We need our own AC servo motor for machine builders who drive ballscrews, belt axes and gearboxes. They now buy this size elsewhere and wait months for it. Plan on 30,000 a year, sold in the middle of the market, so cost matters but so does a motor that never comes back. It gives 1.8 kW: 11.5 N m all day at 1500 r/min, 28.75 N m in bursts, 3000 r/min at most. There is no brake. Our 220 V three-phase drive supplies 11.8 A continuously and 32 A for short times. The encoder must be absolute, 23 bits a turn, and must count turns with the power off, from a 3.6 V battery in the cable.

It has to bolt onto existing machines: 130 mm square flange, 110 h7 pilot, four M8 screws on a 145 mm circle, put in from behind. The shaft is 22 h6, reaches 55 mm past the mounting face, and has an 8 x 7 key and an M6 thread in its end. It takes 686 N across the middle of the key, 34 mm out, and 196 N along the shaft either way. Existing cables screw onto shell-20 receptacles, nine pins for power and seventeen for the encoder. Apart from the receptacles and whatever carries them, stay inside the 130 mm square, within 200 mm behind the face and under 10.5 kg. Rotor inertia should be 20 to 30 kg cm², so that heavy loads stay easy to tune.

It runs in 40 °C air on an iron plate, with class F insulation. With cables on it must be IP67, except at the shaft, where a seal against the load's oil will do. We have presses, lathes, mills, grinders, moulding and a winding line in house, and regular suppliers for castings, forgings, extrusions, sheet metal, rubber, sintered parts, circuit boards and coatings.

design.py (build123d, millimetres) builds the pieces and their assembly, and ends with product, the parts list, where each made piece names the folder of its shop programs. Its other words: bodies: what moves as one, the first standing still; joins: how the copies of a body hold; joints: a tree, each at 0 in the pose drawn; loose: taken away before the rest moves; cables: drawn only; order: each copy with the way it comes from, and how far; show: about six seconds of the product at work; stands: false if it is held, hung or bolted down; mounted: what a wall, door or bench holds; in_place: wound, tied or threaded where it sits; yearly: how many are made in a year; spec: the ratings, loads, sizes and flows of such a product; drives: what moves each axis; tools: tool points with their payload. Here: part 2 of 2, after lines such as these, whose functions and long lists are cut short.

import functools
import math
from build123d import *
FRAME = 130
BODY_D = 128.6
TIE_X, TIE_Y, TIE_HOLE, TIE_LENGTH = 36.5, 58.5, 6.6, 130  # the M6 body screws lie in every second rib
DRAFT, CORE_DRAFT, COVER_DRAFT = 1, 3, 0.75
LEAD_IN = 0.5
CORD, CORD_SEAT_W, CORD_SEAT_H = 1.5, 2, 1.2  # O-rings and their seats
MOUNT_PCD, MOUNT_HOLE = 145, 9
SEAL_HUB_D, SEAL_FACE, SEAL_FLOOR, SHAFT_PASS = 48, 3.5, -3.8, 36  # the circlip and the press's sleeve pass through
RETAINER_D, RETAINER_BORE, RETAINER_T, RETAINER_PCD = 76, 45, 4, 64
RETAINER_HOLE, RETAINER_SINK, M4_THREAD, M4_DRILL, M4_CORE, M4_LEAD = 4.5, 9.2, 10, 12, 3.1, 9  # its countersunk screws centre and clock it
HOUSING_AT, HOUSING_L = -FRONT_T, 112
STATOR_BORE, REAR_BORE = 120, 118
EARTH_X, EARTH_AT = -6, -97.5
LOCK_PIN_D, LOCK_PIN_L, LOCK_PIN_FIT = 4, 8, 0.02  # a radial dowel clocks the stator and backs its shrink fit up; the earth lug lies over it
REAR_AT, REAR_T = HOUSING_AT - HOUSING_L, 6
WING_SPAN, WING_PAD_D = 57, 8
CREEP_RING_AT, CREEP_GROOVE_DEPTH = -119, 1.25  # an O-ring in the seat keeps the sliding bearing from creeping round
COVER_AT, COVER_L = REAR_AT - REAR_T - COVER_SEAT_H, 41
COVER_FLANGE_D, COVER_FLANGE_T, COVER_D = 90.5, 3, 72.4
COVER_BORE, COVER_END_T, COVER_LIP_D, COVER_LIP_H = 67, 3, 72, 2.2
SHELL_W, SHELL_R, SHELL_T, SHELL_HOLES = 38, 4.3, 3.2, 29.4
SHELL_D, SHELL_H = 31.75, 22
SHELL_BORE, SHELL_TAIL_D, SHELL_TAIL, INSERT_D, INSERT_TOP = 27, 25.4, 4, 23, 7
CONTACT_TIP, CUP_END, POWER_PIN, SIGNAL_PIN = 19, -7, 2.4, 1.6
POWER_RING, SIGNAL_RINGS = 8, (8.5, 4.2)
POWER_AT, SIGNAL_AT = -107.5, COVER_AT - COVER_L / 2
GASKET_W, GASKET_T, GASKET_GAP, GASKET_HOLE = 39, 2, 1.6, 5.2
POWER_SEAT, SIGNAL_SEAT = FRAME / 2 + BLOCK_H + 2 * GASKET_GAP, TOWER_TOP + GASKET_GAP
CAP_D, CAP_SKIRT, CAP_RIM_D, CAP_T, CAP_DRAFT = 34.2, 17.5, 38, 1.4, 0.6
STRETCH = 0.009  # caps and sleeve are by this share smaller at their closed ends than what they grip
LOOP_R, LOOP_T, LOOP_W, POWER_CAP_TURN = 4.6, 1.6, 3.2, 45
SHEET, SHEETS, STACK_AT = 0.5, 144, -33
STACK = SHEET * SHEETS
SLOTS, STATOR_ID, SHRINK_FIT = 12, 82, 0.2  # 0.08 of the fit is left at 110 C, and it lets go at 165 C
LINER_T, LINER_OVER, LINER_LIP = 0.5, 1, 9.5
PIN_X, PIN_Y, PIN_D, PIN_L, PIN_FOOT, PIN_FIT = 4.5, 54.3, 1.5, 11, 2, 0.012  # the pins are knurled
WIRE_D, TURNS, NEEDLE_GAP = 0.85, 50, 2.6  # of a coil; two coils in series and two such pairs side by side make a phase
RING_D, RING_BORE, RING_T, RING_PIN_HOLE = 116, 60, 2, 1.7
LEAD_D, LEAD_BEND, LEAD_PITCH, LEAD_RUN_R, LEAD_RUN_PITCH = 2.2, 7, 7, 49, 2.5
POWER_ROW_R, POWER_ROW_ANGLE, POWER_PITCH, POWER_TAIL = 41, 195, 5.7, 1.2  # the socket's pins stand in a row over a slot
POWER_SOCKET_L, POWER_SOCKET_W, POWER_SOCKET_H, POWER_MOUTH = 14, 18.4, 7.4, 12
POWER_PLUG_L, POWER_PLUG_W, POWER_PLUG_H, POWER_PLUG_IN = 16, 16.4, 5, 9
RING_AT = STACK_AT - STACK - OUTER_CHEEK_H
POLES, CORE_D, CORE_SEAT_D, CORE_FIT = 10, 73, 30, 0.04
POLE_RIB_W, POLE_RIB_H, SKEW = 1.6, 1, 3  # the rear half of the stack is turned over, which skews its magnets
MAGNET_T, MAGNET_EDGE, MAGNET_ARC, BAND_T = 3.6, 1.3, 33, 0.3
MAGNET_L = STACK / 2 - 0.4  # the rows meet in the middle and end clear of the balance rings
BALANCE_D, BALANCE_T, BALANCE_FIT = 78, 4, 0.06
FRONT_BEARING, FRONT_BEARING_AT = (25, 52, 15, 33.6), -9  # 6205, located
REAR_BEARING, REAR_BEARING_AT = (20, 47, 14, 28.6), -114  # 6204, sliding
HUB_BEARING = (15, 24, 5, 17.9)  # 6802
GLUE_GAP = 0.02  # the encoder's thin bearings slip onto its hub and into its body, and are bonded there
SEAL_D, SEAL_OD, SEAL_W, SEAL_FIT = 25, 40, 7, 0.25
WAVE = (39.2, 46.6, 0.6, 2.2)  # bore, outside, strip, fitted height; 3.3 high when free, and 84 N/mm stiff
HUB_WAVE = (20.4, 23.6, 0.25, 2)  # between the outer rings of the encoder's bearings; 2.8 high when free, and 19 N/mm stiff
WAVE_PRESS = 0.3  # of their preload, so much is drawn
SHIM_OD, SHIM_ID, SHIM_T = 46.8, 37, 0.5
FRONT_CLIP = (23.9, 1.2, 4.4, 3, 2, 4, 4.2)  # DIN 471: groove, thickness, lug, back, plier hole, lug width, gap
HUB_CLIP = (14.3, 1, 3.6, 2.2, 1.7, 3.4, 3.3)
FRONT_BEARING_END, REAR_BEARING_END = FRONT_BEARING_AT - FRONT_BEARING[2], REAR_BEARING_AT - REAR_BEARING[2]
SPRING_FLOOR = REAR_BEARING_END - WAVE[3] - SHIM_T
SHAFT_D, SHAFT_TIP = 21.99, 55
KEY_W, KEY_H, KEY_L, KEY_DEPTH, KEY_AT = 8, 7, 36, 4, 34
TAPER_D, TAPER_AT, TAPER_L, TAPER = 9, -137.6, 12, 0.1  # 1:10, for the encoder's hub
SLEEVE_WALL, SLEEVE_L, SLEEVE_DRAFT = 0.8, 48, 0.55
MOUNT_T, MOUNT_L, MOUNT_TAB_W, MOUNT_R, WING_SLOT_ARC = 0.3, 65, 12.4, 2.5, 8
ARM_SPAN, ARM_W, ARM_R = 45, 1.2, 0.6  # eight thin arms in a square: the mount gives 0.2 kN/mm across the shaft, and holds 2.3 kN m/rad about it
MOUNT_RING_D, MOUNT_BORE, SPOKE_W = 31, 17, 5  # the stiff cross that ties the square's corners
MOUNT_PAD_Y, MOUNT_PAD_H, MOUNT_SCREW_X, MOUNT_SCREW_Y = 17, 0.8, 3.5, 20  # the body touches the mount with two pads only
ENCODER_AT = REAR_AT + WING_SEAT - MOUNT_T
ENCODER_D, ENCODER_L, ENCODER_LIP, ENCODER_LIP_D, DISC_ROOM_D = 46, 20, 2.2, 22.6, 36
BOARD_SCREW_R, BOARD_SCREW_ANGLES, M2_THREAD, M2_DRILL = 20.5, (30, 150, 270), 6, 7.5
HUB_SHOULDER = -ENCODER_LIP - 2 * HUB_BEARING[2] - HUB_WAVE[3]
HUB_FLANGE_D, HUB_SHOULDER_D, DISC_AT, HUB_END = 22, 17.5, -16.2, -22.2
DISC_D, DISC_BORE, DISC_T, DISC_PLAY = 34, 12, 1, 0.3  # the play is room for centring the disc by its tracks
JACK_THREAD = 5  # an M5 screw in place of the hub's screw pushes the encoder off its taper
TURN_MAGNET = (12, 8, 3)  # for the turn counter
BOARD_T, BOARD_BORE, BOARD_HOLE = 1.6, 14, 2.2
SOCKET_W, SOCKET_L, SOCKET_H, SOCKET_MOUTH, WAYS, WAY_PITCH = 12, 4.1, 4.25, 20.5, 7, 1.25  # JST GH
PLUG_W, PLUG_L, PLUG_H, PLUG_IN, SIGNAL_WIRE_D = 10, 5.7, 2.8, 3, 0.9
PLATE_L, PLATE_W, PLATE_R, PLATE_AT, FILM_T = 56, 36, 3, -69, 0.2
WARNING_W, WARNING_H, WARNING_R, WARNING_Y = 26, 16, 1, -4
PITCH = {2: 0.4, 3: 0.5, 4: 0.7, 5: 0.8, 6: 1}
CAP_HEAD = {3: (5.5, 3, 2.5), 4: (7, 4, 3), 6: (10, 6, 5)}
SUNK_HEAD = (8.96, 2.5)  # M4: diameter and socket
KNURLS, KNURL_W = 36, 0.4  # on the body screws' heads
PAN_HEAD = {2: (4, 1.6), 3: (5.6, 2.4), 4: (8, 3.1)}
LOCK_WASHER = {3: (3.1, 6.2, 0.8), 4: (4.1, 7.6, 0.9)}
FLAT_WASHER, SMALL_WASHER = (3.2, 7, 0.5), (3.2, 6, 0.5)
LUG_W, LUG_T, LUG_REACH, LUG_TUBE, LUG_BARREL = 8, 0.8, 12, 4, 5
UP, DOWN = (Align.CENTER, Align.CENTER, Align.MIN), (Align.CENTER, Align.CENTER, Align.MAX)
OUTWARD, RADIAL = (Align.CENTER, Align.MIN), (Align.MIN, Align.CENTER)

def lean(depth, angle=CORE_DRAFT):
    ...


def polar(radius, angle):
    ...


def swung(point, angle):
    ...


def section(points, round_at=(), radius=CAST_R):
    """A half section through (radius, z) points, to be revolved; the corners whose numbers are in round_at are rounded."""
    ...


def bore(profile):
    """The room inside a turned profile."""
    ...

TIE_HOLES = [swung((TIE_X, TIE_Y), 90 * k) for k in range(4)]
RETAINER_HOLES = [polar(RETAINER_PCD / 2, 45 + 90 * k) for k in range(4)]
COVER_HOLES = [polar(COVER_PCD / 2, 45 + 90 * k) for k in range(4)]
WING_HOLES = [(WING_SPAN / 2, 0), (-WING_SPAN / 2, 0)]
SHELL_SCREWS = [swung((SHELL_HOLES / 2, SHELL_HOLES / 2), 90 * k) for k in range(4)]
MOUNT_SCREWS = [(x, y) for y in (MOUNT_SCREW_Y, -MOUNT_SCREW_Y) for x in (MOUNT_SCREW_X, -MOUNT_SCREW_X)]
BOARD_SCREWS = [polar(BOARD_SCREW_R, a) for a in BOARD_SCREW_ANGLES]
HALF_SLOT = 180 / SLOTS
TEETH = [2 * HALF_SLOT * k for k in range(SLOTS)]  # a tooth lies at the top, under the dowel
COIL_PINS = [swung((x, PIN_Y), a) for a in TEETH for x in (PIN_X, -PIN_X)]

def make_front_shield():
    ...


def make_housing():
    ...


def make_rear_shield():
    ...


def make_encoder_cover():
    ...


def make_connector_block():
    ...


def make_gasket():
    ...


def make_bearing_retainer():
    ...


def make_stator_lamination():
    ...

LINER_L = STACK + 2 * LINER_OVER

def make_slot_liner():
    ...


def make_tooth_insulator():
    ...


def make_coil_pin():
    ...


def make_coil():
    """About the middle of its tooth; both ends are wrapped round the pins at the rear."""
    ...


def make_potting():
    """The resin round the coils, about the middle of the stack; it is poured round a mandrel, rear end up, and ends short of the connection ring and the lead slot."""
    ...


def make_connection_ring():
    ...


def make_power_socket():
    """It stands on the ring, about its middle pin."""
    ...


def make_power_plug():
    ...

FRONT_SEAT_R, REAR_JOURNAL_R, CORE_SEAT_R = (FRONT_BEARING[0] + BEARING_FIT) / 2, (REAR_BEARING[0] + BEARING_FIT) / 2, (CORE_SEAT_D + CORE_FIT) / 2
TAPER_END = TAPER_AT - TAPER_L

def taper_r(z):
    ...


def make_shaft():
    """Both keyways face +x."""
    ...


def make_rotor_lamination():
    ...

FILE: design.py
def make_magnet():
    """A loaf, thickest in the middle, which lies on +x."""
    seat, half = CORE_D / 2, MAGNET_ARC / 2
    with BuildPart() as magnet:
        with BuildSketch():
            with BuildLine():
                under = ThreePointArc(polar(seat, -half), (seat, 0), polar(seat, half))
                crown = ThreePointArc(polar(seat + MAGNET_EDGE, -half), (seat + MAGNET_T, 0), polar(seat + MAGNET_EDGE, half))
                Line(under @ 0, crown @ 0)
                Line(under @ 1, crown @ 1)
            make_face()
        extrude(amount=MAGNET_L, dir=(0, 0, 1))
    return magnet.part


def ring(inside, outside, height):
    with BuildPart() as part:
        Cylinder(outside / 2, height, align=UP)
        Hole(inside / 2)
    return part.part


def make_magnet_band():
    return ring(CORE_D + 2 * MAGNET_T, CORE_D + 2 * (MAGNET_T + BAND_T), STACK)


BALANCE_R = CORE_SEAT_R - BALANCE_FIT / 2
BALANCE_BORE = [(BALANCE_R + LEAD_IN, BALANCE_T), (BALANCE_R, BALANCE_T - LEAD_IN), (BALANCE_R, 0)]


def make_balance_ring():
    with BuildPart() as balance:
        Cylinder(BALANCE_D / 2, BALANCE_T, align=UP)
        revolve(bore(BALANCE_BORE), Axis.Z, mode=Mode.SUBTRACT)
    return balance.part


def sleeve_room(wall):
    """Shaft and key under the sleeve, and so much more all round; the shaft's tip is at z = 0."""
    grown = lean(SLEEVE_L, SLEEVE_DRAFT) + wall
    with BuildPart() as room:
        with BuildSketch(Plane.XY.offset(-SLEEVE_L)):
            Circle(SHAFT_D * (1 - STRETCH) / 2 + grown)
            Rectangle(SHAFT_D / 2 + KEY_H - KEY_DEPTH + 0.1 + grown, KEY_W + 0.1 + 2 * grown, align=(Align.MIN, Align.CENTER))
        extrude(amount=SLEEVE_L + wall, taper=SLEEVE_DRAFT)
        chamfer(room.faces().sort_by(Axis.Z)[-1].edges(), 0.5 + wall / 2)
    return room.part


def make_shaft_sleeve():
    with BuildPart() as sleeve:
        add(sleeve_room(SLEEVE_WALL))
        add(sleeve_room(0), mode=Mode.SUBTRACT)
    return sleeve.part


# ---------------------------------------------------------------- Encoder

ENCODER_SEAT_R = (HUB_BEARING[1] + GLUE_GAP) / 2
ENCODER_BORE = [(DISC_ROOM_D / 2, -ENCODER_L), (DISC_ROOM_D / 2, HUB_SHOULDER - 0.3), (ENCODER_SEAT_R + 0.3, HUB_SHOULDER - 0.3), (ENCODER_SEAT_R, HUB_SHOULDER),
                (ENCODER_SEAT_R, -ENCODER_LIP), (ENCODER_LIP_D / 2, -ENCODER_LIP), (ENCODER_LIP_D / 2, 0)]
HUB_FRONT, HUB_R, HUB_FLOOR = TAPER_AT - ENCODER_AT, (HUB_BEARING[0] - GLUE_GAP) / 2, TAPER_END - ENCODER_AT - 1.2
HUB_JOURNAL = [(HUB_R - 0.3, HUB_FRONT), (HUB_R, HUB_FRONT - 0.3), (HUB_R, HUB_SHOULDER), (HUB_SHOULDER_D / 2, HUB_SHOULDER), (HUB_SHOULDER_D / 2, HUB_SHOULDER - 0.6),
               (HUB_FLANGE_D / 2, HUB_SHOULDER - 0.6), (HUB_FLANGE_D / 2, DISC_AT)]
TURN_MAGNET_AT, DISC_SEAT_R = HUB_END + TURN_MAGNET[2] + 0.2, (DISC_BORE - DISC_PLAY) / 2
HUB_NOSE = [(TURN_MAGNET[1] / 2 - 0.22, HUB_END), (TURN_MAGNET[1] / 2 - 0.02, HUB_END + 0.2), (TURN_MAGNET[1] / 2 - 0.02, TURN_MAGNET_AT), (DISC_SEAT_R - 0.3, TURN_MAGNET_AT),
            (DISC_SEAT_R, TURN_MAGNET_AT + 0.3), (DISC_SEAT_R, DISC_AT)]
HUB_BORE = [(TAPER_D / 2 + 0.3, HUB_FRONT), (taper_r(TAPER_AT - 0.3), HUB_FRONT - 0.3), (taper_r(ENCODER_AT + HUB_FLOOR), HUB_FLOOR), (JACK_THREAD / 2, HUB_FLOOR), (JACK_THREAD / 2, HUB_END)]


def make_encoder_body():
    with BuildPart() as body:
        Cylinder(ENCODER_D / 2, ENCODER_L, align=DOWN)
        chamfer(body.edges().filter_by(GeomType.CIRCLE), 0.3)
        revolve(bore(ENCODER_BORE), Axis.Z, mode=Mode.SUBTRACT)
        with BuildSketch():
            Circle(ENCODER_D)
            with PolarLocations(MOUNT_PAD_Y, 2, 90):
                Rectangle(ENCODER_D / 4, MOUNT_TAB_W, align=RADIAL, mode=Mode.SUBTRACT)
        extrude(amount=-MOUNT_PAD_H, mode=Mode.SUBTRACT)
        with Locations(*MOUNT_SCREWS, *[Pos(x, y, -ENCODER_L) * Rot(180, 0, 0) for x, y in BOARD_SCREWS]):
            CounterBoreHole((2 - PITCH[2]) / 2, 2 / 2, M2_THREAD, M2_DRILL)
    return body.part


def make_encoder_hub():
    with BuildPart() as hub:
        revolve(section(HUB_JOURNAL + HUB_NOSE[::-1] + HUB_BORE[::-1]), Axis.Z)
        with Locations((0, 0, -ENCODER_LIP)):
            add(ring(HUB_CLIP[0], HUB_FLANGE_D, HUB_CLIP[1] + 0.1), mode=Mode.SUBTRACT)
    return hub.part


@functools.cache
def mount_outline():
    with BuildSketch() as outline:
        Rectangle(ARM_SPAN + ARM_W, ARM_SPAN + ARM_W)
        Rectangle(MOUNT_L, MOUNT_TAB_W)
        roots = outline.vertices().sort_by_distance((0, 0, 0))[:4]
        corners = outline.vertices().sort_by_distance((0, 0, 0))[4:]
        fillet(roots, ARM_R)
        fillet([outline.vertices().sort_by_distance(corner)[0] for corner in corners], MOUNT_R)
    return outline.sketch


@functools.cache
def mount_windows():
    """They leave the arms, the cross, and two tabs for the encoder's body."""
    with BuildSketch() as windows:
        Rectangle(ARM_SPAN - ARM_W, ARM_SPAN - ARM_W)
        Circle(MOUNT_RING_D / 2, mode=Mode.SUBTRACT)
        with PolarLocations(0, 4, 45):
            Rectangle(ARM_SPAN, SPOKE_W, align=RADIAL, mode=Mode.SUBTRACT)
        with PolarLocations(MOUNT_PAD_Y, 2, 90):
            Rectangle(ARM_SPAN / 2, MOUNT_TAB_W, align=RADIAL, mode=Mode.SUBTRACT)
        fillet(windows.vertices(), ARM_R)
    return windows.sketch


@functools.cache
def wing_slots():
    """A curved slot in each wing, for setting the zero angle."""
    with BuildLine() as middle:
        CenterArc((0, 0), WING_SPAN / 2, -WING_SLOT_ARC / 2, WING_SLOT_ARC)
    with BuildSketch() as slots:
        with PolarLocations(0, 2):
            SlotArc(middle.edge(), 3.2)
    return slots.sketch


def make_encoder_mount():
    """The arms at the wings bend for run-out along x, those at the tabs for run-out along y; a torque only stretches them."""
    with BuildPart() as mount:
        extrude(mount_outline(), amount=MOUNT_T)
        Hole(MOUNT_BORE / 2)
        extrude(mount_windows(), amount=MOUNT_T, both=True, mode=Mode.SUBTRACT)
        extrude(wing_slots(), amount=MOUNT_T, both=True, mode=Mode.SUBTRACT)
        with Locations(*MOUNT_SCREWS):
            Hole(BOARD_HOLE / 2)
    return mount.part


def make_encoder_board():
    """The optical sensor with its lamp lies underneath, facing the disc; controller, line driver and turn counter lie on top. All are rated for 125 C."""
    with BuildPart() as board:
        Cylinder(ENCODER_D / 2, BOARD_T, align=UP)
        Hole(BOARD_BORE / 2)
        with Locations(*BOARD_SCREWS):
            Hole(BOARD_HOLE / 2)
    return board.part


def make_code_disc():
    return ring(DISC_BORE, DISC_D, DISC_T)


def make_turn_magnet():
    return ring(TURN_MAGNET[1], TURN_MAGNET[0], TURN_MAGNET[2])


def plug_nose():
    """From the socket's mouth at y = 0; the rib on top keys it."""
    with BuildPart() as nose:
        with Locations((0, PLUG_L / 2 - PLUG_IN, SOCKET_H / 2)):
            Box(PLUG_W, PLUG_L, PLUG_H)
            with Locations((0, 0, PLUG_H / 2)):
                Box(PLUG_W / 3, PLUG_L, 0.4, align=UP)
    return nose.part


def make_encoder_socket():
    with BuildPart() as socket:
        Box(SOCKET_W, SOCKET_L, SOCKET_H, align=(Align.CENTER, Align.MAX, Align.MIN))
        add(plug_nose(), mode=Mode.SUBTRACT)
    return socket.part


def make_encoder_plug():
    with BuildPart() as plug:
        add(plug_nose())
        with BuildSketch(Plane.XZ.offset(PLUG_IN - PLUG_L)):
            with Locations((0, SOCKET_H / 2)), GridLocations(WAY_PITCH, 0, WAYS, 1):
                Rectangle(1, 1.6)
        extrude(amount=2, mode=Mode.SUBTRACT)
    return plug.part


# ---------------------------------------------------------------- Receptacles, caps and labels

# Contacts in the flange's plane, whose y runs rearward
POWER_CONTACTS = {**{name: polar(POWER_RING, 45 * (k - 1)) for k, name in enumerate("ABCDEFGH")}, "I": (0, 0)}
PHASES = "BIF"  # U, V, W; G is earth
SIGNAL_CONTACTS = {**{name: polar(SIGNAL_RINGS[0], 90 + 360 / 11 * (k + 0.5)) for k, name in enumerate("ABCDEFGHJKL")},
                   **{name: polar(SIGNAL_RINGS[1], 90 + 72 * k) for k, name in enumerate("MNPRS")}, "T": (0, 0)}
HARNESS = "BAEFGHJ"  # data -, data +, battery +, battery -, 5 V, 0 V, shield


def make_receptacle():
    with BuildPart() as shell:
        with BuildSketch():
            RectangleRounded(SHELL_W, SHELL_W, SHELL_R)
            with Locations(*SHELL_SCREWS):
                Circle(3.2 / 2, mode=Mode.SUBTRACT)
        extrude(amount=SHELL_T)
        revolve(section([(0, -SHELL_TAIL), (SHELL_TAIL_D / 2, -SHELL_TAIL), (SHELL_TAIL_D / 2, SHELL_T), (SHELL_D / 2 - 1, SHELL_T), (SHELL_D / 2 - 1, SHELL_T + 2), (SHELL_D / 2, SHELL_T + 3),
                         (SHELL_D / 2, SHELL_H - 0.8), (SHELL_D / 2 - 0.8, SHELL_H), (0, SHELL_H)]), Axis.Z)
        revolve(bore([(SHELL_BORE / 2, SHELL_H), (SHELL_BORE / 2, INSERT_TOP), (INSERT_D / 2, INSERT_TOP), (INSERT_D / 2, -SHELL_TAIL)]), Axis.Z, mode=Mode.SUBTRACT)
        with Locations((0, SHELL_BORE / 2, INSERT_TOP)):
            Box(2.4, 2.4, SHELL_H - INSERT_TOP - 1, align=UP)  # keys the plug
    return shell.part


def insert(contacts, large=""):
    with BuildPart() as part:
        with BuildSketch(Plane.XY.offset(-SHELL_TAIL)):
            Circle(INSERT_D / 2)
            for name, place in contacts.items():
                with Locations(place):
                    Circle((POWER_PIN if name in large else SIGNAL_PIN) / 2, mode=Mode.SUBTRACT)
        extrude(amount=SHELL_TAIL + INSERT_TOP)
    return part.part


def make_power_insert():
    return insert(POWER_CONTACTS, PHASES)


def make_signal_insert():
    return insert(SIGNAL_CONTACTS)


def make_contact(d):
    """A pin with a solder cup behind the insert."""
    with BuildPart() as contact:
        revolve(section([(0, CONTACT_TIP), (d / 4, CONTACT_TIP), (d / 2, CONTACT_TIP - d / 2), (d / 2, -SHELL_TAIL), (d / 2 + 0.55, -SHELL_TAIL), (d / 2 + 0.55, CUP_END),
                         (d / 2 + 0.1, CUP_END), (d / 2 + 0.1, -SHELL_TAIL - 0.5), (0, -SHELL_TAIL - 0.5)]), Axis.Z)
    return contact.part


def make_dust_cap():
    """The receptacle's end meets it at z = 0."""
    slope = lean(CAP_SKIRT, CAP_DRAFT)
    grip = SHELL_D * (1 - STRETCH) / 2
    with BuildPart() as cap:
        revolve(section([(0, 0), (grip, 0), (grip + slope, -CAP_SKIRT), (CAP_D / 2 - slope, -CAP_SKIRT), (CAP_D / 2, 0), (CAP_RIM_D / 2, 0), (CAP_RIM_D / 2 - lean(CAP_T, DRAFT), CAP_T), (0, CAP_T)], (6,), 0.6), Axis.Z)
        with BuildSketch(Plane.YZ):
            with Locations((0, CAP_T)):
                Circle(LOOP_R)
                Circle(LOOP_R - LOOP_T, mode=Mode.SUBTRACT)
                Rectangle(3 * LOOP_R, LOOP_R, align=OUTWARD, mode=Mode.INTERSECT)
        extrude(amount=LOOP_W / 2, both=True)
    return cap.part


def make_rating_plate():
    """It lies on the housing's round side at -x."""
    with BuildPart() as plate:
        with Locations((0, 0, -PLATE_L / 2)):
            add(ring(BODY_D, BODY_D + 2 * FILM_T, PLATE_L))
        with BuildSketch(Plane.YZ):
            RectangleRounded(PLATE_W, PLATE_L, PLATE_R)
        extrude(amount=-BODY_D, mode=Mode.INTERSECT)
    return plate.part


def make_warning_label():
    with BuildPart() as label:
        with BuildSketch():
            RectangleRounded(WARNING_W, WARNING_H, WARNING_R)
        extrude(amount=FILM_T)
    return label.part


# ---------------------------------------------------------------- Standard parts


def shank(d, length):
    return bore([(d / 2, 0), (d / 2, 0.12 * d - length), (0.38 * d, -length)])


def make_cap_screw(d, length, knurled=False):
    across, high, socket = CAP_HEAD[d]
    with BuildPart() as screw:
        revolve(bore([(across / 2, 0), (across / 2, 0.9 * high), (across / 2 - 0.1 * high, high)]), Axis.Z)
        revolve(shank(d, length), Axis.Z)
        with BuildSketch(Plane.XY.offset(high)):
            RegularPolygon(socket / 2, 6, major_radius=False)
        extrude(amount=-0.55 * high, mode=Mode.SUBTRACT)
        if knurled:
            with BuildSketch(Plane.XY.offset(0.1 * high)):
                with PolarLocations(across / 2, KNURLS, 180 / KNURLS):
                    RegularPolygon(KNURL_W / 2, 4)
            extrude(amount=high, mode=Mode.SUBTRACT)
    return screw.part


def make_sunk_screw(length):
    across, socket = SUNK_HEAD
    with BuildPart() as screw:
        revolve(bore([(across / 2, 0), (4 / 2, (4 - across) / 2)]), Axis.Z)
        revolve(shank(4, length), Axis.Z)
        with BuildSketch():
            RegularPolygon(socket / 2, 6, major_radius=False)
        extrude(amount=-0.7 * socket, mode=Mode.SUBTRACT)
    return screw.part


def make_pan_screw(d, length):
    across, high = PAN_HEAD[d]
    with BuildPart() as screw:
        Cylinder(across / 2, high, align=UP)
        fillet(screw.edges().sort_by(Axis.Z)[-1], high / 2)
        revolve(shank(d, length), Axis.Z)
        with BuildSketch(Plane.XY.offset(high)):
            Rectangle(0.55 * across, 0.14 * across)
            Rectangle(0.14 * across, 0.55 * across)
        extrude(amount=-0.6 * high, mode=Mode.SUBTRACT)
    return screw.part


def make_lock_washer(d):
    with BuildPart() as washer:
        add(ring(*LOCK_WASHER[d]))
        Box(0.3, 2 * d, 2, align=(Align.CENTER, Align.MIN, Align.MIN), mode=Mode.SUBTRACT)
    return washer.part


def ball_row(size, play):
    """The section of a bearing's row of balls."""
    inside, outside, wide, _ = size
    with BuildSketch(Plane.XZ) as row:
        with Locations(((inside + outside) / 4, wide / 2)):
            Circle(0.145 * (outside - inside) + play)
    return row.sketch


def make_inner_ring(size):
    inside, _, wide, rim = size
    with BuildPart() as race:
        add(ring(inside, rim, wide))
        chamfer(race.edges().filter_by(GeomType.CIRCLE).group_by(SortBy.RADIUS)[0], 0.3)
        revolve(ball_row(size, 0.02), Axis.Z, mode=Mode.SUBTRACT)
    return race.part


def make_outer_ring(size):
    """With the balls and both steel discs that close it."""
    _, outside, wide, rim = size
    seal, sunk = outside / 2 - (outside - rim) / 6, 0.3
    with BuildPart() as race:
        revolve(section([(rim / 2 + 0.05, sunk), (seal, sunk), (seal, 0), (outside / 2 - 0.3, 0), (outside / 2, 0.3), (outside / 2, wide - 0.3), (outside / 2 - 0.3, wide), (seal, wide),
                         (seal, wide - sunk), (rim / 2 + 0.05, wide - sunk)]), Axis.Z)
        revolve(ball_row(size, 0), Axis.Z)
    return race.part


def make_oil_seal():
    """Its air side lies on z = 0; the sprung lip opens toward +z, the load's oil."""
    r, h, w = SEAL_D / 2, (SEAL_OD + SEAL_FIT - SEAL_D) / 2, SEAL_W
    case = [(0.93, 0), (1, 0.1), (1, 0.9), (0.93, 1), (0.76, 1), (0.72, 0.95), (0.72, 0.28)]
    lips = [(0.3, 0.28), (0.25, 0.42), (0.3, 0.56), (0.41, 0.66), (0.3, 0.76), (0.36, 0.8), (0.36, 0.88), (0.3, 0.95), (0.23, 0.95), (-0.03, 0.72), (0.205, 0.28), (0.21, 0.18), (-0.01, 0.1), (-0.01, 0.04), (0.22, 0)]
    with BuildPart() as seal:
        revolve(section([(r + a * h, b * w) for a, b in case] + [(r + a * w, b * w) for a, b in lips]), Axis.Z)
    return seal.part


def make_o_ring(d):
    with BuildPart() as o_ring:
        Torus((d + CORD) / 2, CORD / 2)
    return o_ring.part


def make_wave_washer(size):
    inside, outside, strip, fitted = size
    wave = (fitted + WAVE_PRESS - strip) / 2
    rims = [Edge.make_spline([(*polar(d / 2, a), wave + wave * math.cos(math.radians(3 * a))) for a in range(0, 360, 10)], periodic=True) for d in (inside, outside)]
    with BuildPart() as washer:
        extrude(Face.make_surface_from_curves(*rims), amount=strip, dir=(0, 0, 1))
    return washer.part


def make_circlip(size):
    groove, thick, lug, back, hole, wide, gap = size
    inner, across = groove / 2, (gap + wide) / 2
    with BuildPart() as clip:
        with BuildSketch() as flat:
            with Locations((0, 0.2 * back)):
                Circle(inner + 0.8 * back)
            with Locations((-across, -0.6 * inner), (across, -0.6 * inner)):
                Rectangle(wide, inner + lug, align=(Align.CENTER, Align.MAX))
            Circle(inner + lug, mode=Mode.INTERSECT)
            Circle(inner, mode=Mode.SUBTRACT)
            Rectangle(gap, inner + 2 * lug, align=(Align.CENTER, Align.MAX), mode=Mode.SUBTRACT)
            fillet(flat.vertices(), 0.15 * back)
            with Locations((0, -math.sqrt((inner + lug - hole) ** 2 - across**2))), GridLocations(2 * across, 0, 2, 1):
                Circle(hole / 2, mode=Mode.SUBTRACT)
        extrude(amount=thick)
    return clip.part


def make_dowel():
    with BuildPart() as dowel:
        Cylinder(LOCK_PIN_D / 2, LOCK_PIN_L, align=UP)
        chamfer(dowel.edges().filter_by(GeomType.CIRCLE), LOCK_PIN_D / 10)
    return dowel.part


def make_key():
    with BuildPart() as key:
        with BuildSketch():
            SlotOverall(KEY_L, KEY_W)
        extrude(amount=KEY_H)
        chamfer(key.edges().filter_by(Plane.XY), 0.3)
    return key.part


def make_earth_lug():
    """The wire leaves along +x."""
    with BuildPart() as lug:
        with BuildSketch():
            Circle(LUG_W / 2)
            Rectangle(LUG_REACH - 1, LUG_TUBE - 1, align=(Align.MIN, Align.CENTER))
            Circle(4.3 / 2, mode=Mode.SUBTRACT)
        extrude(amount=LUG_T)
        with Locations(Pos(LUG_REACH - LUG_BARREL, 0, LUG_TUBE / 2 + 0.1) * Rot(0, 90, 0)):
            add(ring(LEAD_D + 0.1, LUG_TUBE, LUG_BARREL))
    return lug.part


# ---------------------------------------------------------------- Places

MOTOR = Location(Plane((0, 0, FRAME / 2), x_dir=(0, 1, 0), z_dir=(1, 0, 0)))
OVER = Rot(0, 180, 0)


def at(station, x=0, y=0):
    return MOTOR * Pos(x, y, station)


def on_top(station, height, x=0, y=0):
    """On a face that looks up, so high above the axis; its y runs rearward."""
    return at(station, 0, height) * Rot(-90, 0, 0) * Pos(x, y, 0)


def point(place):
    return [round(v, 3) for v in place.position]


EARTH_LUG = on_top(EARTH_AT, FRAME / 2, EARTH_X)
RING = at(RING_AT) * OVER
POWER_SOCKET = RING * Rot(0, 0, POWER_ROW_ANGLE) * Pos(0, POWER_ROW_R, RING_T)
BOARD = at(ENCODER_AT - ENCODER_L) * OVER
SOCKET = BOARD * Pos(0, SOCKET_MOUTH, BOARD_T)
FORWARD, REARWARD, ABOVE, BELOW = [1, 0, 0], [-1, 0, 0], [0, 0, 1], [0, 0, -1]


def copies(piece, count, first=1):
    return [f"{piece}-{k}" for k in range(first, first + count)]


def put(names, way, travel):
    return {"put": [names] if isinstance(names, str) else names, "from": way, "travel": travel}


def run(frame, *stations):
    """A cable's way through (place, direction) pairs in a frame."""
    return [["frame", point(frame * Pos(*place)), point(Location((0, 0, 0), frame.orientation) * Pos(*way))] for place, way in stations]


def phase_lead(name, lane, colour):
    """From its solder cup through the housing's slot, and half round the ring's rim to the plug; drawn in toward the hub, that bow lets the receptacle be lifted by 35 mm."""
    x, radius, z = -lane * LEAD_PITCH, LEAD_RUN_R + lane * LEAD_RUN_PITCH, RING_T + POWER_SOCKET_H / 2
    centre = math.degrees(math.asin((LEAD_BEND - x) / (radius + LEAD_BEND)))  # of the bend onto the rim
    cup, tail = POWER_SEAT + CUP_END, POWER_MOUTH - POWER_PLUG_IN + POWER_PLUG_L
    rim = [((*swung((0, radius), a), z), (*swung((-1, 0), a), 0)) for a in (centre, *range(45, POWER_ROW_ANGLE - 45, 25))]
    across, along = POWER_CONTACTS[name]
    halfway = on_top((POWER_AT + RING_AT - z) / 2, cup - LEAD_BEND, (across - x) / 2, along)
    return {"d": LEAD_D, "finish": f"{colour} plastic", "through": [
        ["frame", point(on_top(POWER_AT, cup + 0.1, across, along)), BELOW],
        ["frame", point(halfway), REARWARD],
        *run(RING, ((x, cup - 2 * LEAD_BEND, z), (0, -1, 0)), ((x, swung((0, radius + LEAD_BEND), centre)[1], z), (0, -1, 0)), *rim),
        *run(POWER_SOCKET, *[((end, lane * POWER_PITCH, POWER_SOCKET_H / 2), (-1, 0, 0)) for end in (tail, tail - 4)])]}


def earth_lead():
    """Once round the phase leads inside the block, so that the lug can be screwed down with the receptacle held aside."""
    bend, side, back, low, high = LEAD_BEND, 12.5, 12, 3.3, 6.5
    (x, y), cups = POWER_CONTACTS["G"], POWER_SEAT + CUP_END - FRAME / 2
    lug_x, lug_y, barrel = EARTH_X + LUG_REACH, POWER_AT - EARTH_AT, LUG_TUBE / 2 + 0.1
    way = polar(1, -53)
    foot = (x - bend * way[0], y - bend * way[1])
    turn_x, turn_y = foot[0] - bend * way[1], foot[1] + bend * way[0]
    return {"d": LEAD_D, "finish": "#7fb52a plastic", "through": run(
        on_top(POWER_AT, FRAME / 2),
        ((lug_x - 0.3, lug_y, barrel), (1, 0, 0)), ((side, lug_y + bend, barrel), (0, 1, 0)), ((side, back - bend, low), (0, 1, 0)), ((side - bend, back, high), (-1, 0, 0)),
        ((turn_x, back, high), (-1, 0, 0)), ((turn_x - bend, turn_y, low), (0, -1, 0)), ((*foot, low), (*way, 0)), ((x, y, cups + 0.1), (0, 0, 1)))}


def signal_wire(way, name, colour):
    """From the plug in a loop behind the board, long enough to draw the cover off and reach the plug."""
    bend, loop = 3.3, 12
    x, y, z = WAY_PITCH * (WAYS // 2 - way), PLUG_L - PLUG_IN, SOCKET_H / 2
    out, back, rearward = (0, 1, 0), (0, -1, 0), (0, 0, 1)
    return {"d": SIGNAL_WIRE_D, "finish": f"{colour} plastic", "through": [
        *run(SOCKET, ((x, y - 1, z), out), ((x, y, z), out), ((x, y + bend, z + bend), rearward), ((x, y, z + 2 * bend), back), ((x, y - loop, z + 2 * bend), back),
             ((x, y - loop - bend, z + 3 * bend), rearward), ((x, y - loop, z + 4 * bend), out), ((x, y + 1, z + 4 * bend), out)),
        ["frame", point(on_top(SIGNAL_AT, SIGNAL_SEAT + CUP_END + 0.5, *SIGNAL_CONTACTS[name])), ABOVE]]}


STATOR_SHEETS, ROTOR_SHEETS = copies("Stator lamination", SHEETS), copies("Rotor lamination", SHEETS)
ROTOR_PACKS = ROTOR_SHEETS[:SHEETS // 2], ROTOR_SHEETS[SHEETS // 2:]
LINERS, COILS, PINS, MAGNETS = copies("Slot liner", SLOTS), copies("Coil", SLOTS), copies("Coil pin", 2 * SLOTS), copies("Magnet", 2 * POLES)
FRONT_INSULATORS, REAR_INSULATORS = copies("Tooth insulator", SLOTS), copies("Tooth insulator", SLOTS, SLOTS + 1)
POWER_UNIT = ["Power receptacle-1", "Power insert-1", *copies("Phase contact", 3), *copies("Small contact", 6)]
SIGNAL_UNIT = ["Encoder receptacle-1", "Encoder insert-1", *copies("Signal contact", len(SIGNAL_CONTACTS))]
LOCKED = [(["Hub screw-1"], "Shaft-1"), (copies("Body screw", 4), "Front shield-1"), (copies("Retainer screw", 4), "Front shield-1"),
          (copies("Cover screw", 4) + copies("Wing screw", 2), "Rear shield-1"), (copies("Encoder screw", 7), "Encoder body-1"),
          (copies("Power receptacle screw", 4), "Housing-1")]
POWER_NAME = "sealed box receptacle MS3102E20-18P, resilient insert, IP67 when mated, 9 pins, 500 V 23 A"
SIGNAL_NAME = "sealed box receptacle MS3102E20-29P, resilient insert, IP67 when mated, 17 pins"
BLACK = "#16181c paint"


def made(folder, material, finish, **more):
    return {"folder": folder, "material": material, "finish": finish, **more}


def bought(name, material, finish, grams, **more):
    return {"bought": name, "material": material, "finish": finish, "grams": grams, **more}


product = {
    "name": "AC servo motor, 1.8 kW, 130 mm flange",
    "yearly": 30000,
    "pieces": {
        "Front shield": made("front_shield", "aluminium A380", BLACK),
        "Housing": made("housing", "aluminium 6063-T6", BLACK),
        "Rear shield": made("rear_shield", "aluminium A380", BLACK),
        "Encoder cover": made("encoder_cover", "aluminium A380", BLACK),
        "Connector block": made("connector_block", "aluminium A380", BLACK),
        "Gasket": made("gasket", "rubber FKM", "black rubber"),
        "Bearing retainer": made("bearing_retainer", "structural steel S355", "zinc steel"),
        "Stator lamination": made("stator_lamination", "electrical steel M400-50A", "grey steel"),
        "Slot liner": made("slot_liner", "PPSU", "#d9b36a plastic"),
        "Tooth insulator": made("tooth_insulator", "PPS-GF40", "#d9d4c3 plastic"),
        "Coil pin": made("coil_pin", "brass C260", "tin"),
        "Connection ring": made("connection_ring", "FR4", "#1c6b3a plastic"),
        "Shaft": made("shaft", "steel C45", "bright steel"),

        "Rotor lamination": made("rotor_lamination", "electrical steel M400-50A", "grey steel"),
        "Balance ring": made("balance_ring", "brass C260", "brass"),
        "Encoder body": made("encoder_body", "aluminium 6061-T6", "aluminium"),
        "Encoder hub": made("encoder_hub", "stainless steel 303", "stainless steel"),
        "Encoder mount": made("encoder_mount", "stainless spring steel 301", "stainless steel", flexible=True),
        "Encoder board": made("encoder_board", "FR4", "#1c6b3a plastic"),
        "Dust cap": made("dust_cap", "LDPE", "#e6c80a plastic", flexible=True),
        "Shaft sleeve": made("shaft_sleeve", "LDPE", "#1d2026 plastic", flexible=True),
        "Rating plate": made("rating_plate", "PET", "#c9d3dc plastic"),
        "Warning label": made("warning_label", "PET", "#d8d2d6 plastic"),
        "Coil": bought(f"enamelled copper wire {WIRE_D} mm, class 180, coil of {TURNS} turns, 220 V 6 A", "copper", "copper", 50),
        "Potting": bought("epoxy potting resin, class F, filled", "epoxy", "#3a332e plastic", 160),
        "Magnet": bought("arc magnet NdFeB N42SH 21 x 3.6 x 35.6, nickel plated", "neodymium", "nickel", 17),
        "Magnet band": bought("glass-fibre banding tape 0.3 mm, epoxy", "glass fibre", "#c8b27a plastic", 10),
        "Front bearing inner ring": {"bought": "BEARING 6205"},  # all bearings are ordered as 2Z, closed with steel discs
        "Front bearing outer ring": {"bought": "BEARING 6205"},
        "Rear bearing inner ring": {"bought": "BEARING 6204"},
        "Rear bearing outer ring": {"bought": "BEARING 6204"},
        "Hub bearing inner ring": {"bought": "BEARING 6802"},
        "Hub bearing outer ring": {"bought": "BEARING 6802"},
        "Front circlip": bought("shaft circlip DIN 471 25 x 1.2, groove 23.9 x 1.3", "spring steel", "blackened spring steel", 1.8, flexible=True),
        "Hub circlip": bought("shaft circlip DIN 471 15 x 1, groove 14.3 x 1.1", "spring steel", "blackened spring steel", 0.7, flexible=True),
        "Wave washer": bought("wave spring washer for bearing 6204, 46.6 x 39.2 x 0.6, free height 3.3, 90 N at 2.2", "spring steel", "bright steel", 2.3, flexible=True),
        "Hub wave washer": bought("wave spring washer for bearing 6802, 23.6 x 20.4 x 0.25, free height 2.8, 15 N at 2", "spring steel", "bright steel", 0.2, flexible=True),
        "Shim": bought("shim ring DIN 988 37 x 47 x 0.5", "steel", "bright steel", 2.5),
        "Oil seal": bought("rotary shaft seal 25 x 40 x 7, type AS, FKM", "rubber FKM", "black rubber", 12),
        "Key": bought("parallel key DIN6885 A 8 x 7 x 36, steel C45", "steel C45", "bright steel", 15),
        "Front O-ring": {"bought": f"ORING {STATOR_BORE}x{CORD}"},  # all O-rings are ordered in FKM
        "Rear O-ring": {"bought": f"ORING {REAR_BORE}x{CORD}"},
        "Cover O-ring": {"bought": f"ORING {COVER_LIP_D}x{CORD}"},
        "Bearing O-ring": {"bought": f"ORING {REAR_BEARING[1]}x{CORD}"},
        "Code disc": bought("reflective glass code disc 34 x 12 x 1, absolute, for a 23-bit sensor", "glass", "chrome", 2),
        "Turn magnet": bought("ring magnet 12 x 8 x 3, magnetised across, neodymium N35SH", "neodymium", "nickel", 1.4),
        "Encoder socket": bought("board socket JST SM07B-GHS-TB, 7 ways, 50 V 1 A", "PA6", "#efe9d8 plastic", 0.3),
        "Encoder plug": bought("keyed plug JST GHR-07V-S, 7 ways, 50 V 1 A", "PBT", "white plastic", 0.2),
        "Power socket": bought("side-entry board socket, 3 ways in a row, pitch 5.7, 600 V 23 A, 125 C", "PA6-GF30 V0", "black plastic", 2.5),
        "Power plug": bought("keyed crimp plug, 3 ways in a row, pitch 5.7, 600 V 23 A, 125 C", "PA6-GF30 V0", "white plastic", 2.5),
        "Power receptacle": bought(POWER_NAME, "aluminium", "#4a5232 paint", 24),
        "Power insert": bought(POWER_NAME, "rubber CR", "black rubber", 7),
        "Phase contact": bought(POWER_NAME, "brass", "silver", 1),
        "Small contact": bought(POWER_NAME, "brass", "silver", 0.5),
        "Encoder receptacle": bought(SIGNAL_NAME, "aluminium", "#4a5232 paint", 24),
        "Encoder insert": bought(SIGNAL_NAME, "rubber CR", "black rubber", 7),
        "Signal contact": bought(SIGNAL_NAME, "brass", "silver", 0.5),
        "Stator pin": {"bought": f"ISO2338 {LOCK_PIN_D}x{LOCK_PIN_L}"},
        "Earth lug": bought("ring terminal DIN 46234 2.5 mm2, M4", "copper, tinned", "tin", 0.9),
        "Body screw": {"bought": f"ISO4762 M6x{TIE_LENGTH}", "finish": "blackened steel"},
        "Retainer screw": {"bought": "ISO10642 M4x12", "finish": "blackened steel"},
        "Cover screw": {"bought": "ISO4762 M3x10", "finish": "blackened steel"},
        "Hub screw": {"bought": "ISO4762 M4x20", "finish": "blackened steel"},
        "Power receptacle screw": bought("sealing screw M3x25, pan head with cross recess, an FKM O-ring sunk under its head", "steel", "zinc steel", 1.5,
                                         threads=[{"male": True, "d": 3, "pitch": PITCH[3], "from": [0, 0, 0], "to": [0, 0, -25]}]),
        "Encoder receptacle screw": {"bought": "ISO7045 M3x12", "finish": "zinc steel"},
        "Wing screw": {"bought": "ISO7045 M3x6", "finish": "zinc steel"},
        "Encoder screw": {"bought": "ISO7045 M2x5", "finish": "zinc steel"},
        "Earth screw": {"bought": "ISO7045 M4x6", "finish": "zinc steel"},
        "Wing washer": {"bought": "ISO7089 M3", "finish": "zinc steel"},
        "Small washer": bought("small washer ISO 7092 M3, captive on its screw", "steel", "zinc steel", 0.08),
        "Lock washer": bought("spring lock washer DIN 127 M3, captive on its screw", "spring steel", "zinc steel", 0.1),
        "Earth washer": bought("spring lock washer DIN 127 M4, captive on its screw", "spring steel", "zinc steel", 0.2),
    },
    "bodies": {
        "frame": ["Housing-1"],
        "rotor": ["Shaft-1", "Key-1", *ROTOR_SHEETS, *MAGNETS, "Magnet band-1", *copies("Balance ring", 2), "Front bearing inner ring-1", "Front circlip-1", "Rear bearing inner ring-1",
                  "Encoder hub-1", *copies("Hub bearing inner ring", 2), "Hub circlip-1", "Code disc-1", "Turn magnet-1", "Hub screw-1"],
        "sleeve": ["Shaft sleeve-1"],
        "power cap": ["Dust cap-1"],
        "encoder cap": ["Dust cap-2"],
    },
    "joins": [
        *[[a, b, "glue"] for sheets in (STATOR_SHEETS, *ROTOR_PACKS) for a, b in zip(sheets, sheets[1:])],  # the sheets' bonding varnish, baked in the stack
        *[[sheet, "Housing-1", "press"] for sheet in STATOR_SHEETS],  # the housing is shrunk on at 160 C
        ["Stator pin-1", "Housing-1", "press"],
        *[[sheet, "Shaft-1", "press"] for sheet in ROTOR_SHEETS],
        *[[coil, insulator, "tie"] for insulators in (FRONT_INSULATORS, REAR_INSULATORS) for coil, insulator in zip(COILS, insulators)],
        *[[pin, REAR_INSULATORS[k // 2], "press"] for k, pin in enumerate(PINS)],
        *[[pin, COILS[k // 2], "solder"] for k, pin in enumerate(PINS)],
        *[[pin, "Connection ring-1", "solder"] for pin in PINS],
        *[["Potting-1", other, "glue"] for other in ("Housing-1", *COILS, *LINERS)],
        *[[magnet, ROTOR_SHEETS[SHEETS // 4 + k // POLES * SHEETS // 2], "glue"] for k, magnet in enumerate(MAGNETS)],  # to every sheet under it
        *[["Magnet band-1", magnet, "glue"] for magnet in MAGNETS],
        *[[other, "Shaft-1", "press"] for other in (*copies("Balance ring", 2), "Front bearing inner ring-1", "Rear bearing inner ring-1", "Key-1")],
        ["Oil seal-1", "Front shield-1", "press"],
        *[[race, "Encoder hub-1", "glue"] for race in copies("Hub bearing inner ring", 2)],
        *[[race, "Encoder body-1", "glue"] for race in copies("Hub bearing outer ring", 2)],
        *[[screw, tapped, "glue"] for screws, tapped in LOCKED for screw in screws],  # thread locker that a key undoes
        ["Code disc-1", "Encoder hub-1", "glue"],
        ["Turn magnet-1", "Encoder hub-1", "glue"],
        ["Encoder socket-1", "Encoder board-1", "solder"],
        ["Power socket-1", "Connection ring-1", "solder"],
        *[[f"{kind} plug-1", f"{kind} socket-1", "press"] for kind in ("Encoder", "Power")],  # they have a latch as sold
        ["Rating plate-1", "Housing-1", "glue"],
        ["Warning label-1", "Encoder cover-1", "glue"],
    ],
    "joints": [
        {"name": "shaft", "type": "hinge", "on": "frame", "moves": "rotor", "at": point(at(0)), "axis": FORWARD},
        # The sleeve and the caps stick on by their stretch, and protect the motor until it is installed.
        {"name": "sleeve off", "type": "slide", "on": "rotor", "moves": "sleeve", "at": point(at(SHAFT_TIP)), "axis": FORWARD, "range": [0, 70], "loose": True},
        {"name": "power cap off", "type": "slide", "on": "frame", "moves": "power cap", "at": point(on_top(POWER_AT, POWER_SEAT)), "axis": ABOVE, "range": [0, 35], "loose": True},
        {"name": "encoder cap off", "type": "slide", "on": "frame", "moves": "encoder cap", "at": point(on_top(SIGNAL_AT, SIGNAL_SEAT)), "axis": ABOVE, "range": [0, 35], "loose": True},
    ],
    # Direct drive: 100 turns a phase in 1.13 mWb a pole give 1.11 N m/A cold, and 1.8 kW at 1500 r/min and 11.8 A when hot; at 3000 r/min, the most, they induce 201 V.
    "drives": [{"joint": "shaft", "by": ["Coil-1", "Magnet-1"], "rated": 11.5, "peak": 28.75, "speed": 18000, "brake": False}],
    "tools": [{"on": "Shaft-1", "at": point(at(KEY_AT)), "payload_kg": 70}],
    # Power: the drive in the cabinet, three phases of 220 V, 11.8 A and 32 A at the peak -> contacts B, I, F -> three leads of 2 mm2 -> keyed plug -> connection ring -> 24 pins -> 12 coils in star.
    # Earth: contact G -> lead of 2 mm2 -> lug under its own screw on the housing -> the connector block's bare collars -> the power receptacle's shell.
    # Encoder: the drive's 5 V, 0.1 A on G and H; the cable's 3.6 V battery, 10 uA, on E and F; RS-485 on A and B -> seven wires -> keyed plug -> encoder board.
    # The 5 V alone feeds lamp, sensor and line driver; the battery feeds only the turn counter and the sleeping controller, which watches both supplies.
    # Shield: contact J -> a plated hole of the encoder board -> encoder body -> mount -> rear shield.
    # There is no brake, fan or fuse in the motor. Breaker, overload trip, stop button, contactor and safe torque off act in the drive.
    "cables": [
        *[phase_lead(*lead) for lead in zip(PHASES, (1, 0, -1), ("red", "white", "black"))],
        earth_lead(),
        *[signal_wire(way, name, colour) for way, (name, colour) in enumerate(zip(HARNESS, ("purple", "blue", "brown", "grey", "red", "black", "green")))],
    ],
    "order": [  # captive washers come with their screws, and are listed just before them
        {"group": "stator", "steps": [
            {"put": STATOR_SHEETS[:1]},
            *[put(sheet, REARWARD, 5) for sheet in STATOR_SHEETS[1:]],
            put(LINERS, FORWARD, LINER_L + 5),
            put(FRONT_INSULATORS, FORWARD, 15),
            put(REAR_INSULATORS, REARWARD, 15),
            put(PINS, REARWARD, 15),
            {"put": COILS, "in_place": "wound"}]},
        *[{"group": name, "steps": [{"put": pack[:1]}, *[put(sheet, REARWARD, 5) for sheet in pack[1:]]]}  # stacked to height on a keyed mandrel, and baked
          for name, pack in zip(("front pack", "rear pack"), ROTOR_PACKS)],
        {"group": "front end", "steps": [
            {"put": ["Front shield-1"]},
            put(["Front bearing inner ring-1", "Front bearing outer ring-1"], REARWARD, 25),
            put("Bearing retainer-1", REARWARD, 10),
            put(copies("Retainer screw", 4), REARWARD, 20)]},  # 1.2 N m
        {"group": "rotor", "steps": [
            {"put": ["Shaft-1"]},
            put("Balance ring-1", REARWARD, 125),
            put("@front pack", REARWARD, 120),
            put("@rear pack", REARWARD, 85),
            *[put(magnet, [0, *polar(1, 360 / POLES * k + (SKEW / 2 if k < POLES else -SKEW / 2))], 15) for k, magnet in enumerate(MAGNETS)],
            put("Balance ring-2", REARWARD, 50),
            {"put": ["Magnet band-1"], "in_place": "wound"},
            put(["Rear bearing inner ring-1", "Rear bearing outer ring-1"], REARWARD, 40),
            put("@front end", FORWARD, 90),  # a sleeve through the seal's seat presses on the inner ring
            put("Front circlip-1", FORWARD, 70),
            put("Oil seal-1", FORWARD, 65),  # with grease between its lips
            put("Front O-ring-1", REARWARD, 140)]},
        {"group": "rear end", "steps": [
            {"put": ["Rear shield-1"]},
            put("Shim-1", FORWARD, 25),
            put("Wave washer-1", FORWARD, 25),
            put("Bearing O-ring-1", FORWARD, 15),
            put("Rear O-ring-1", FORWARD, 25)]},
        {"group": "ring", "steps": [{"put": ["Connection ring-1"]}, put("Power socket-1", REARWARD, 10)]},
        {"group": "board", "steps": [{"put": ["Encoder board-1"]}, put("Encoder socket-1", REARWARD, 10)]},
        {"group": "encoder", "steps": [
            {"put": ["Encoder body-1"]},
            put(["Hub bearing inner ring-1", "Hub bearing outer ring-1"], REARWARD, 25),
            put("Hub wave washer-1", REARWARD, 25),
            put(["Hub bearing inner ring-2", "Hub bearing outer ring-2"], REARWARD, 25),
            put("Encoder hub-1", REARWARD, 25),
            put("Hub circlip-1", FORWARD, 10),  # the bearings' glue sets under the wave washer's load
            put("Code disc-1", REARWARD, 15),  # the hub is turned under a microscope, and the disc pushed until its tracks run true within 0.002; then its glue is cured
            put("Turn magnet-1", REARWARD, 10),
            put("@board", REARWARD, 10),
            put(copies("Encoder screw", 3), REARWARD, 15),
            put("Encoder mount-1", FORWARD, 10),
            put(copies("Encoder screw", 4, 4), FORWARD, 15)]},  # it is then run against a master encoder, and the controller stores the error that is left
        {"group": "cover", "steps": [
            {"put": ["Encoder cover-1"]},
            put("Cover O-ring-1", FORWARD, 10),
            put("Gasket-3", ABOVE, 10),
            put(SIGNAL_UNIT, ABOVE, 15),  # with the harness soldered on
            *[put(names, ABOVE, 35) for names in (copies("Small washer", 4), copies("Lock washer", 4), copies("Encoder receptacle screw", 4))]]},
        {"put": ["Housing-1"]},
        put("@stator", FORWARD, 110),
        put("Stator pin-1", ABOVE, 15),  # while the housing is still hot; it also shuts its hole against the resin
        {"put": ["Potting-1"], "in_place": "poured"},
        put("@ring", REARWARD, 25),
        put("Gasket-1", ABOVE, 15),
        put("Connector block-1", ABOVE, 15),
        put("Gasket-2", ABOVE, 10),
        put("Earth lug-1", ABOVE, 25),  # the receptacle comes with its four leads, lug and plug, and is held aside meanwhile
        put("Earth washer-1", ABOVE, 25),
        put("Earth screw-1", ABOVE, 30),
        put(POWER_UNIT, ABOVE, 15),  # its plug goes ahead through the slot
        put(copies("Power receptacle screw", 4), ABOVE, 50),  # 0.6 N m
        {"put": ["Power plug-1"], "path": [[0, *swung((-POWER_PLUG_IN - 1, 0), -POWER_ROW_ANGLE)], [-20, 0, 0]]},  # at the open rear end
        put("@rotor", FORWARD, 140),
        put("@rear end", REARWARD, 45),
        put(copies("Body screw", 4), REARWARD, TIE_LENGTH + 10),  # crosswise, 5 N m
        put("@encoder", REARWARD, 20),
        put("Hub screw-1", REARWARD, 25),
        put(copies("Wing washer", 2), REARWARD, 30),
        put(copies("Wing screw", 2), REARWARD, 35),
        put("Encoder plug-1", ABOVE, 8),
        put("@cover", REARWARD, 35),
        put(copies("Cover screw", 4), REARWARD, 55),
        put("Key-1", [0, 1, 0], 15),
        put("Rating plate-1", [0, -1, 0], 10),
        put("Warning label-1", REARWARD, 10),
        put(copies("Dust cap", 2), ABOVE, 30),
        put("Shaft sleeve-1", FORWARD, 55),
    ],
    "show": [
        {"move": {"sleeve off": 70, "power cap off": 35, "encoder cap off": 35}, "seconds": 1},
        {"move": {"shaft": 90}, "seconds": 0.6},
        {"move": {"shaft": 270}, "seconds": 0.6},
        {"move": {"shaft": 1350}, "seconds": 2, "steady": True},
        {"move": {"shaft": 720}, "seconds": 1.8},
    ],
    "stands": False,
    "mounted": ["Front shield-1"],
    "spec": {
        "grams": 9500,
        "size": [237, 130, None],
        "volts": 220,  # three phases from a servo drive, never from the mains
        "watts": 1800,
        "ip": 67,  # with both plugs mated, and not at the shaft's lip seal
        "mates": [["Front shield-1", f"PCD {MOUNT_PCD}"], ["Shaft-1", "M6"]],
        "loads": [{"on": "Shaft-1", "newtons": 686, "way": BELOW, "at": point(at(KEY_AT))}, {"on": "Shaft-1", "newtons": 196, "way": REARWARD, "at": point(at(SHAFT_TIP))},
                  {"joint": "shaft", "newton_metres": 28.75}],
    },
}

if __name__ == "__main__":
    stator_lamination, rotor_lamination, slot_liner, insulator = make_stator_lamination(), make_rotor_lamination(), make_slot_liner(), make_tooth_insulator()
    coil, coil_pin, magnet, balance_ring, gasket, dust_cap = make_coil(), make_coil_pin(), make_magnet(), make_balance_ring(), make_gasket(), make_dust_cap()
    hub_inner, hub_outer, phase_contact, small_contact = make_inner_ring(HUB_BEARING), make_outer_ring(HUB_BEARING), make_contact(POWER_PIN), make_contact(SIGNAL_PIN)
    body_screw, retainer_screw, cover_screw = make_cap_screw(6, TIE_LENGTH, knurled=True), make_sunk_screw(12), make_cap_screw(3, 10)
    power_screw, signal_screw, wing_screw, encoder_screw = make_pan_screw(3, 25), make_pan_screw(3, 12), make_pan_screw(3, 6), make_pan_screw(2, 5)
    lock_washer, small_washer, wing_washer = make_lock_washer(3), ring(*SMALL_WASHER), ring(*FLAT_WASHER)
    under_heads = SHELL_T + SMALL_WASHER[2] + LOCK_WASHER[3][2]
    stack_end, stack_middle, squeeze = STACK_AT - STACK, STACK_AT - STACK / 2, (GASKET_T - GASKET_GAP) / 2
    receptacles = ((POWER_AT, POWER_SEAT), (SIGNAL_AT, SIGNAL_SEAT))
    hub_bearings = (ENCODER_AT - ENCODER_LIP - HUB_BEARING[2], ENCODER_AT + HUB_SHOULDER)
    assembly = Compound(children=[
        at(0) * make_front_shield(),  # Front shield-1
        at(HOUSING_AT) * make_housing(),  # Housing-1
        at(REAR_AT) * make_rear_shield(),  # Rear shield-1
        at(COVER_AT) * make_encoder_cover(),  # Encoder cover-1
        *[at(REAR_AT - REAR_T, x, y) * OVER * body_screw for x, y in TIE_HOLES],  # Body screw
        *[at(COVER_AT - COVER_FLANGE_T, x, y) * OVER * cover_screw for x, y in COVER_HOLES],  # Cover screw
        at(HOUSING_AT - CORD_SEAT_H / 2) * make_o_ring(STATOR_BORE),  # Front O-ring-1
        at(REAR_AT + CORD_SEAT_H / 2) * make_o_ring(REAR_BORE),  # Rear O-ring-1
        at(COVER_AT + CORD_SEAT_H / 2) * make_o_ring(COVER_LIP_D),  # Cover O-ring-1
        at(SEAL_FLOOR) * make_oil_seal(),  # Oil seal-1
        *[at(STACK_AT - SHEET * (k + 1)) * stator_lamination for k in range(SHEETS)],  # Stator lamination
        *[at(stack_end - LINER_OVER) * Rot(0, 0, a - HALF_SLOT) * slot_liner for a in TEETH],  # Slot liner
        *[at(STACK_AT) * Rot(0, 0, a) * insulator for a in TEETH],  # Tooth insulator
        *[at(stack_end) * Rot(0, 0, a) * OVER * insulator for a in TEETH],  # Tooth insulator
        *[at(stack_middle) * Rot(0, 0, a) * coil for a in TEETH],  # Coil
        *[at(stack_end - PIN_FOOT - PIN_L, x, y) * coil_pin for x, y in COIL_PINS],  # Coil pin
        on_top(EARTH_AT, FRAME / 2 - LOCK_PIN_L) * make_dowel(),  # Stator pin-1
        at(stack_middle) * make_potting(),  # Potting-1
        RING * make_connection_ring(),  # Connection ring-1
        POWER_SOCKET * make_power_socket(),  # Power socket-1
        POWER_SOCKET * make_power_plug(),  # Power plug-1
        at(0) * make_shaft(),  # Shaft-1
        at(KEY_AT, SHAFT_D / 2 - KEY_DEPTH) * Rot(0, 90, 0) * make_key(),  # Key-1
        *[at(STACK_AT - SHEET * (k + 1)) * rotor_lamination for k in range(SHEETS // 2)],  # Rotor lamination
        *[at(stack_middle - SHEET * k) * Rot(180, 0, 0) * rotor_lamination for k in range(SHEETS // 2)],  # Rotor lamination
        *[at(station) * Rot(0, 0, 360 / POLES * k + skew) * magnet for station, skew in ((stack_middle, SKEW / 2), (stack_middle - MAGNET_L, -SKEW / 2)) for k in range(POLES)],  # Magnet
        at(stack_end) * make_magnet_band(),  # Magnet band-1
        *[at(station) * balance_ring for station in (STACK_AT, stack_end - BALANCE_T)],  # Balance ring
        at(FRONT_BEARING_END) * make_inner_ring(FRONT_BEARING),  # Front bearing inner ring-1
        at(FRONT_BEARING_END) * make_outer_ring(FRONT_BEARING),  # Front bearing outer ring-1
        at(FRONT_BEARING_AT) * make_circlip(FRONT_CLIP),  # Front circlip-1
        at(FRONT_BEARING_END) * OVER * make_bearing_retainer(),  # Bearing retainer-1
        *[at(FRONT_BEARING_END - RETAINER_T + (RETAINER_SINK - SUNK_HEAD[0]) / 2, x, y) * OVER * retainer_screw for x, y in RETAINER_HOLES],  # Retainer screw
        at(REAR_BEARING_END) * make_inner_ring(REAR_BEARING),  # Rear bearing inner ring-1
        at(REAR_BEARING_END) * make_outer_ring(REAR_BEARING),  # Rear bearing outer ring-1
        at(CREEP_RING_AT) * make_o_ring(REAR_BEARING[1]),  # Bearing O-ring-1
        at(REAR_BEARING_END - WAVE[3]) * make_wave_washer(WAVE),  # Wave washer-1
        at(SPRING_FLOOR) * ring(SHIM_ID, SHIM_OD, SHIM_T),  # Shim-1
        at(ENCODER_AT) * make_encoder_body(),  # Encoder body-1
        at(ENCODER_AT) * make_encoder_hub(),  # Encoder hub-1
        *[at(station) * hub_inner for station in hub_bearings],  # Hub bearing inner ring
        *[at(station) * hub_outer for station in hub_bearings],  # Hub bearing outer ring
        at(hub_bearings[0] - HUB_WAVE[3]) * make_wave_washer(HUB_WAVE),  # Hub wave washer-1
        at(ENCODER_AT - ENCODER_LIP) * make_circlip(HUB_CLIP),  # Hub circlip-1
        at(ENCODER_AT + DISC_AT - DISC_T) * make_code_disc(),  # Code disc-1
        at(ENCODER_AT + TURN_MAGNET_AT) * OVER * make_turn_magnet(),  # Turn magnet-1
        at(ENCODER_AT + HUB_END) * OVER * make_cap_screw(4, 20),  # Hub screw-1
        BOARD * make_encoder_board(),  # Encoder board-1
        SOCKET * make_encoder_socket(),  # Encoder socket-1
        SOCKET * make_encoder_plug(),  # Encoder plug-1
        *[BOARD * Pos(x, y, BOARD_T) * encoder_screw for x, y in BOARD_SCREWS],  # Encoder screw
        at(ENCODER_AT) * make_encoder_mount(),  # Encoder mount-1
        *[at(ENCODER_AT + MOUNT_T, x, y) * encoder_screw for x, y in MOUNT_SCREWS],  # Encoder screw
        *[at(ENCODER_AT, x, y) * OVER * wing_washer for x, y in WING_HOLES],  # Wing washer
        *[at(ENCODER_AT - FLAT_WASHER[2], x, y) * OVER * wing_screw for x, y in WING_HOLES],  # Wing screw
        EARTH_LUG * make_earth_lug(),  # Earth lug-1
        EARTH_LUG * Pos(0, 0, LUG_T) * make_lock_washer(4),  # Earth washer-1
        EARTH_LUG * Pos(0, 0, LUG_T + LOCK_WASHER[4][2]) * make_pan_screw(4, 6),  # Earth screw-1
        on_top(POWER_AT, FRAME / 2 - squeeze) * gasket,  # Gasket-1
        on_top(POWER_AT, FRAME / 2 + GASKET_GAP) * make_connector_block(),  # Connector block-1
        *[on_top(station, seat - GASKET_GAP - squeeze) * gasket for station, seat in receptacles],  # Gasket
        on_top(POWER_AT, POWER_SEAT) * Rot(0, 0, 180) * make_receptacle(),  # Power receptacle-1
        on_top(POWER_AT, POWER_SEAT) * make_power_insert(),  # Power insert-1
        *[on_top(POWER_AT, POWER_SEAT, *POWER_CONTACTS[name]) * phase_contact for name in PHASES],  # Phase contact
        *[on_top(POWER_AT, POWER_SEAT, x, y) * small_contact for name, (x, y) in POWER_CONTACTS.items() if name not in PHASES],  # Small contact
        on_top(SIGNAL_AT, SIGNAL_SEAT) * make_receptacle(),  # Encoder receptacle-1
        on_top(SIGNAL_AT, SIGNAL_SEAT) * make_signal_insert(),  # Encoder insert-1
        *[on_top(SIGNAL_AT, SIGNAL_SEAT, x, y) * small_contact for x, y in SIGNAL_CONTACTS.values()],  # Signal contact
        *[on_top(SIGNAL_AT, SIGNAL_SEAT + SHELL_T, x, y) * small_washer for x, y in SHELL_SCREWS],  # Small washer
        *[on_top(SIGNAL_AT, SIGNAL_SEAT + SHELL_T + SMALL_WASHER[2], x, y) * lock_washer for x, y in SHELL_SCREWS],  # Lock washer
        *[on_top(POWER_AT, POWER_SEAT + SHELL_T, x, y) * power_screw for x, y in SHELL_SCREWS],  # Power receptacle screw
        *[on_top(SIGNAL_AT, SIGNAL_SEAT + under_heads, x, y) * signal_screw for x, y in SHELL_SCREWS],  # Encoder receptacle screw
        *[on_top(station, seat + SHELL_H) * Rot(0, 0, turn) * dust_cap for (station, seat), turn in zip(receptacles, (POWER_CAP_TURN, 0))],  # Dust cap
        at(SHAFT_TIP) * make_shaft_sleeve(),  # Shaft sleeve-1
        at(PLATE_AT) * make_rating_plate(),  # Rating plate-1
        at(COVER_AT - COVER_L, 0, WARNING_Y) * OVER * make_warning_label(),  # Warning label-1
    ])
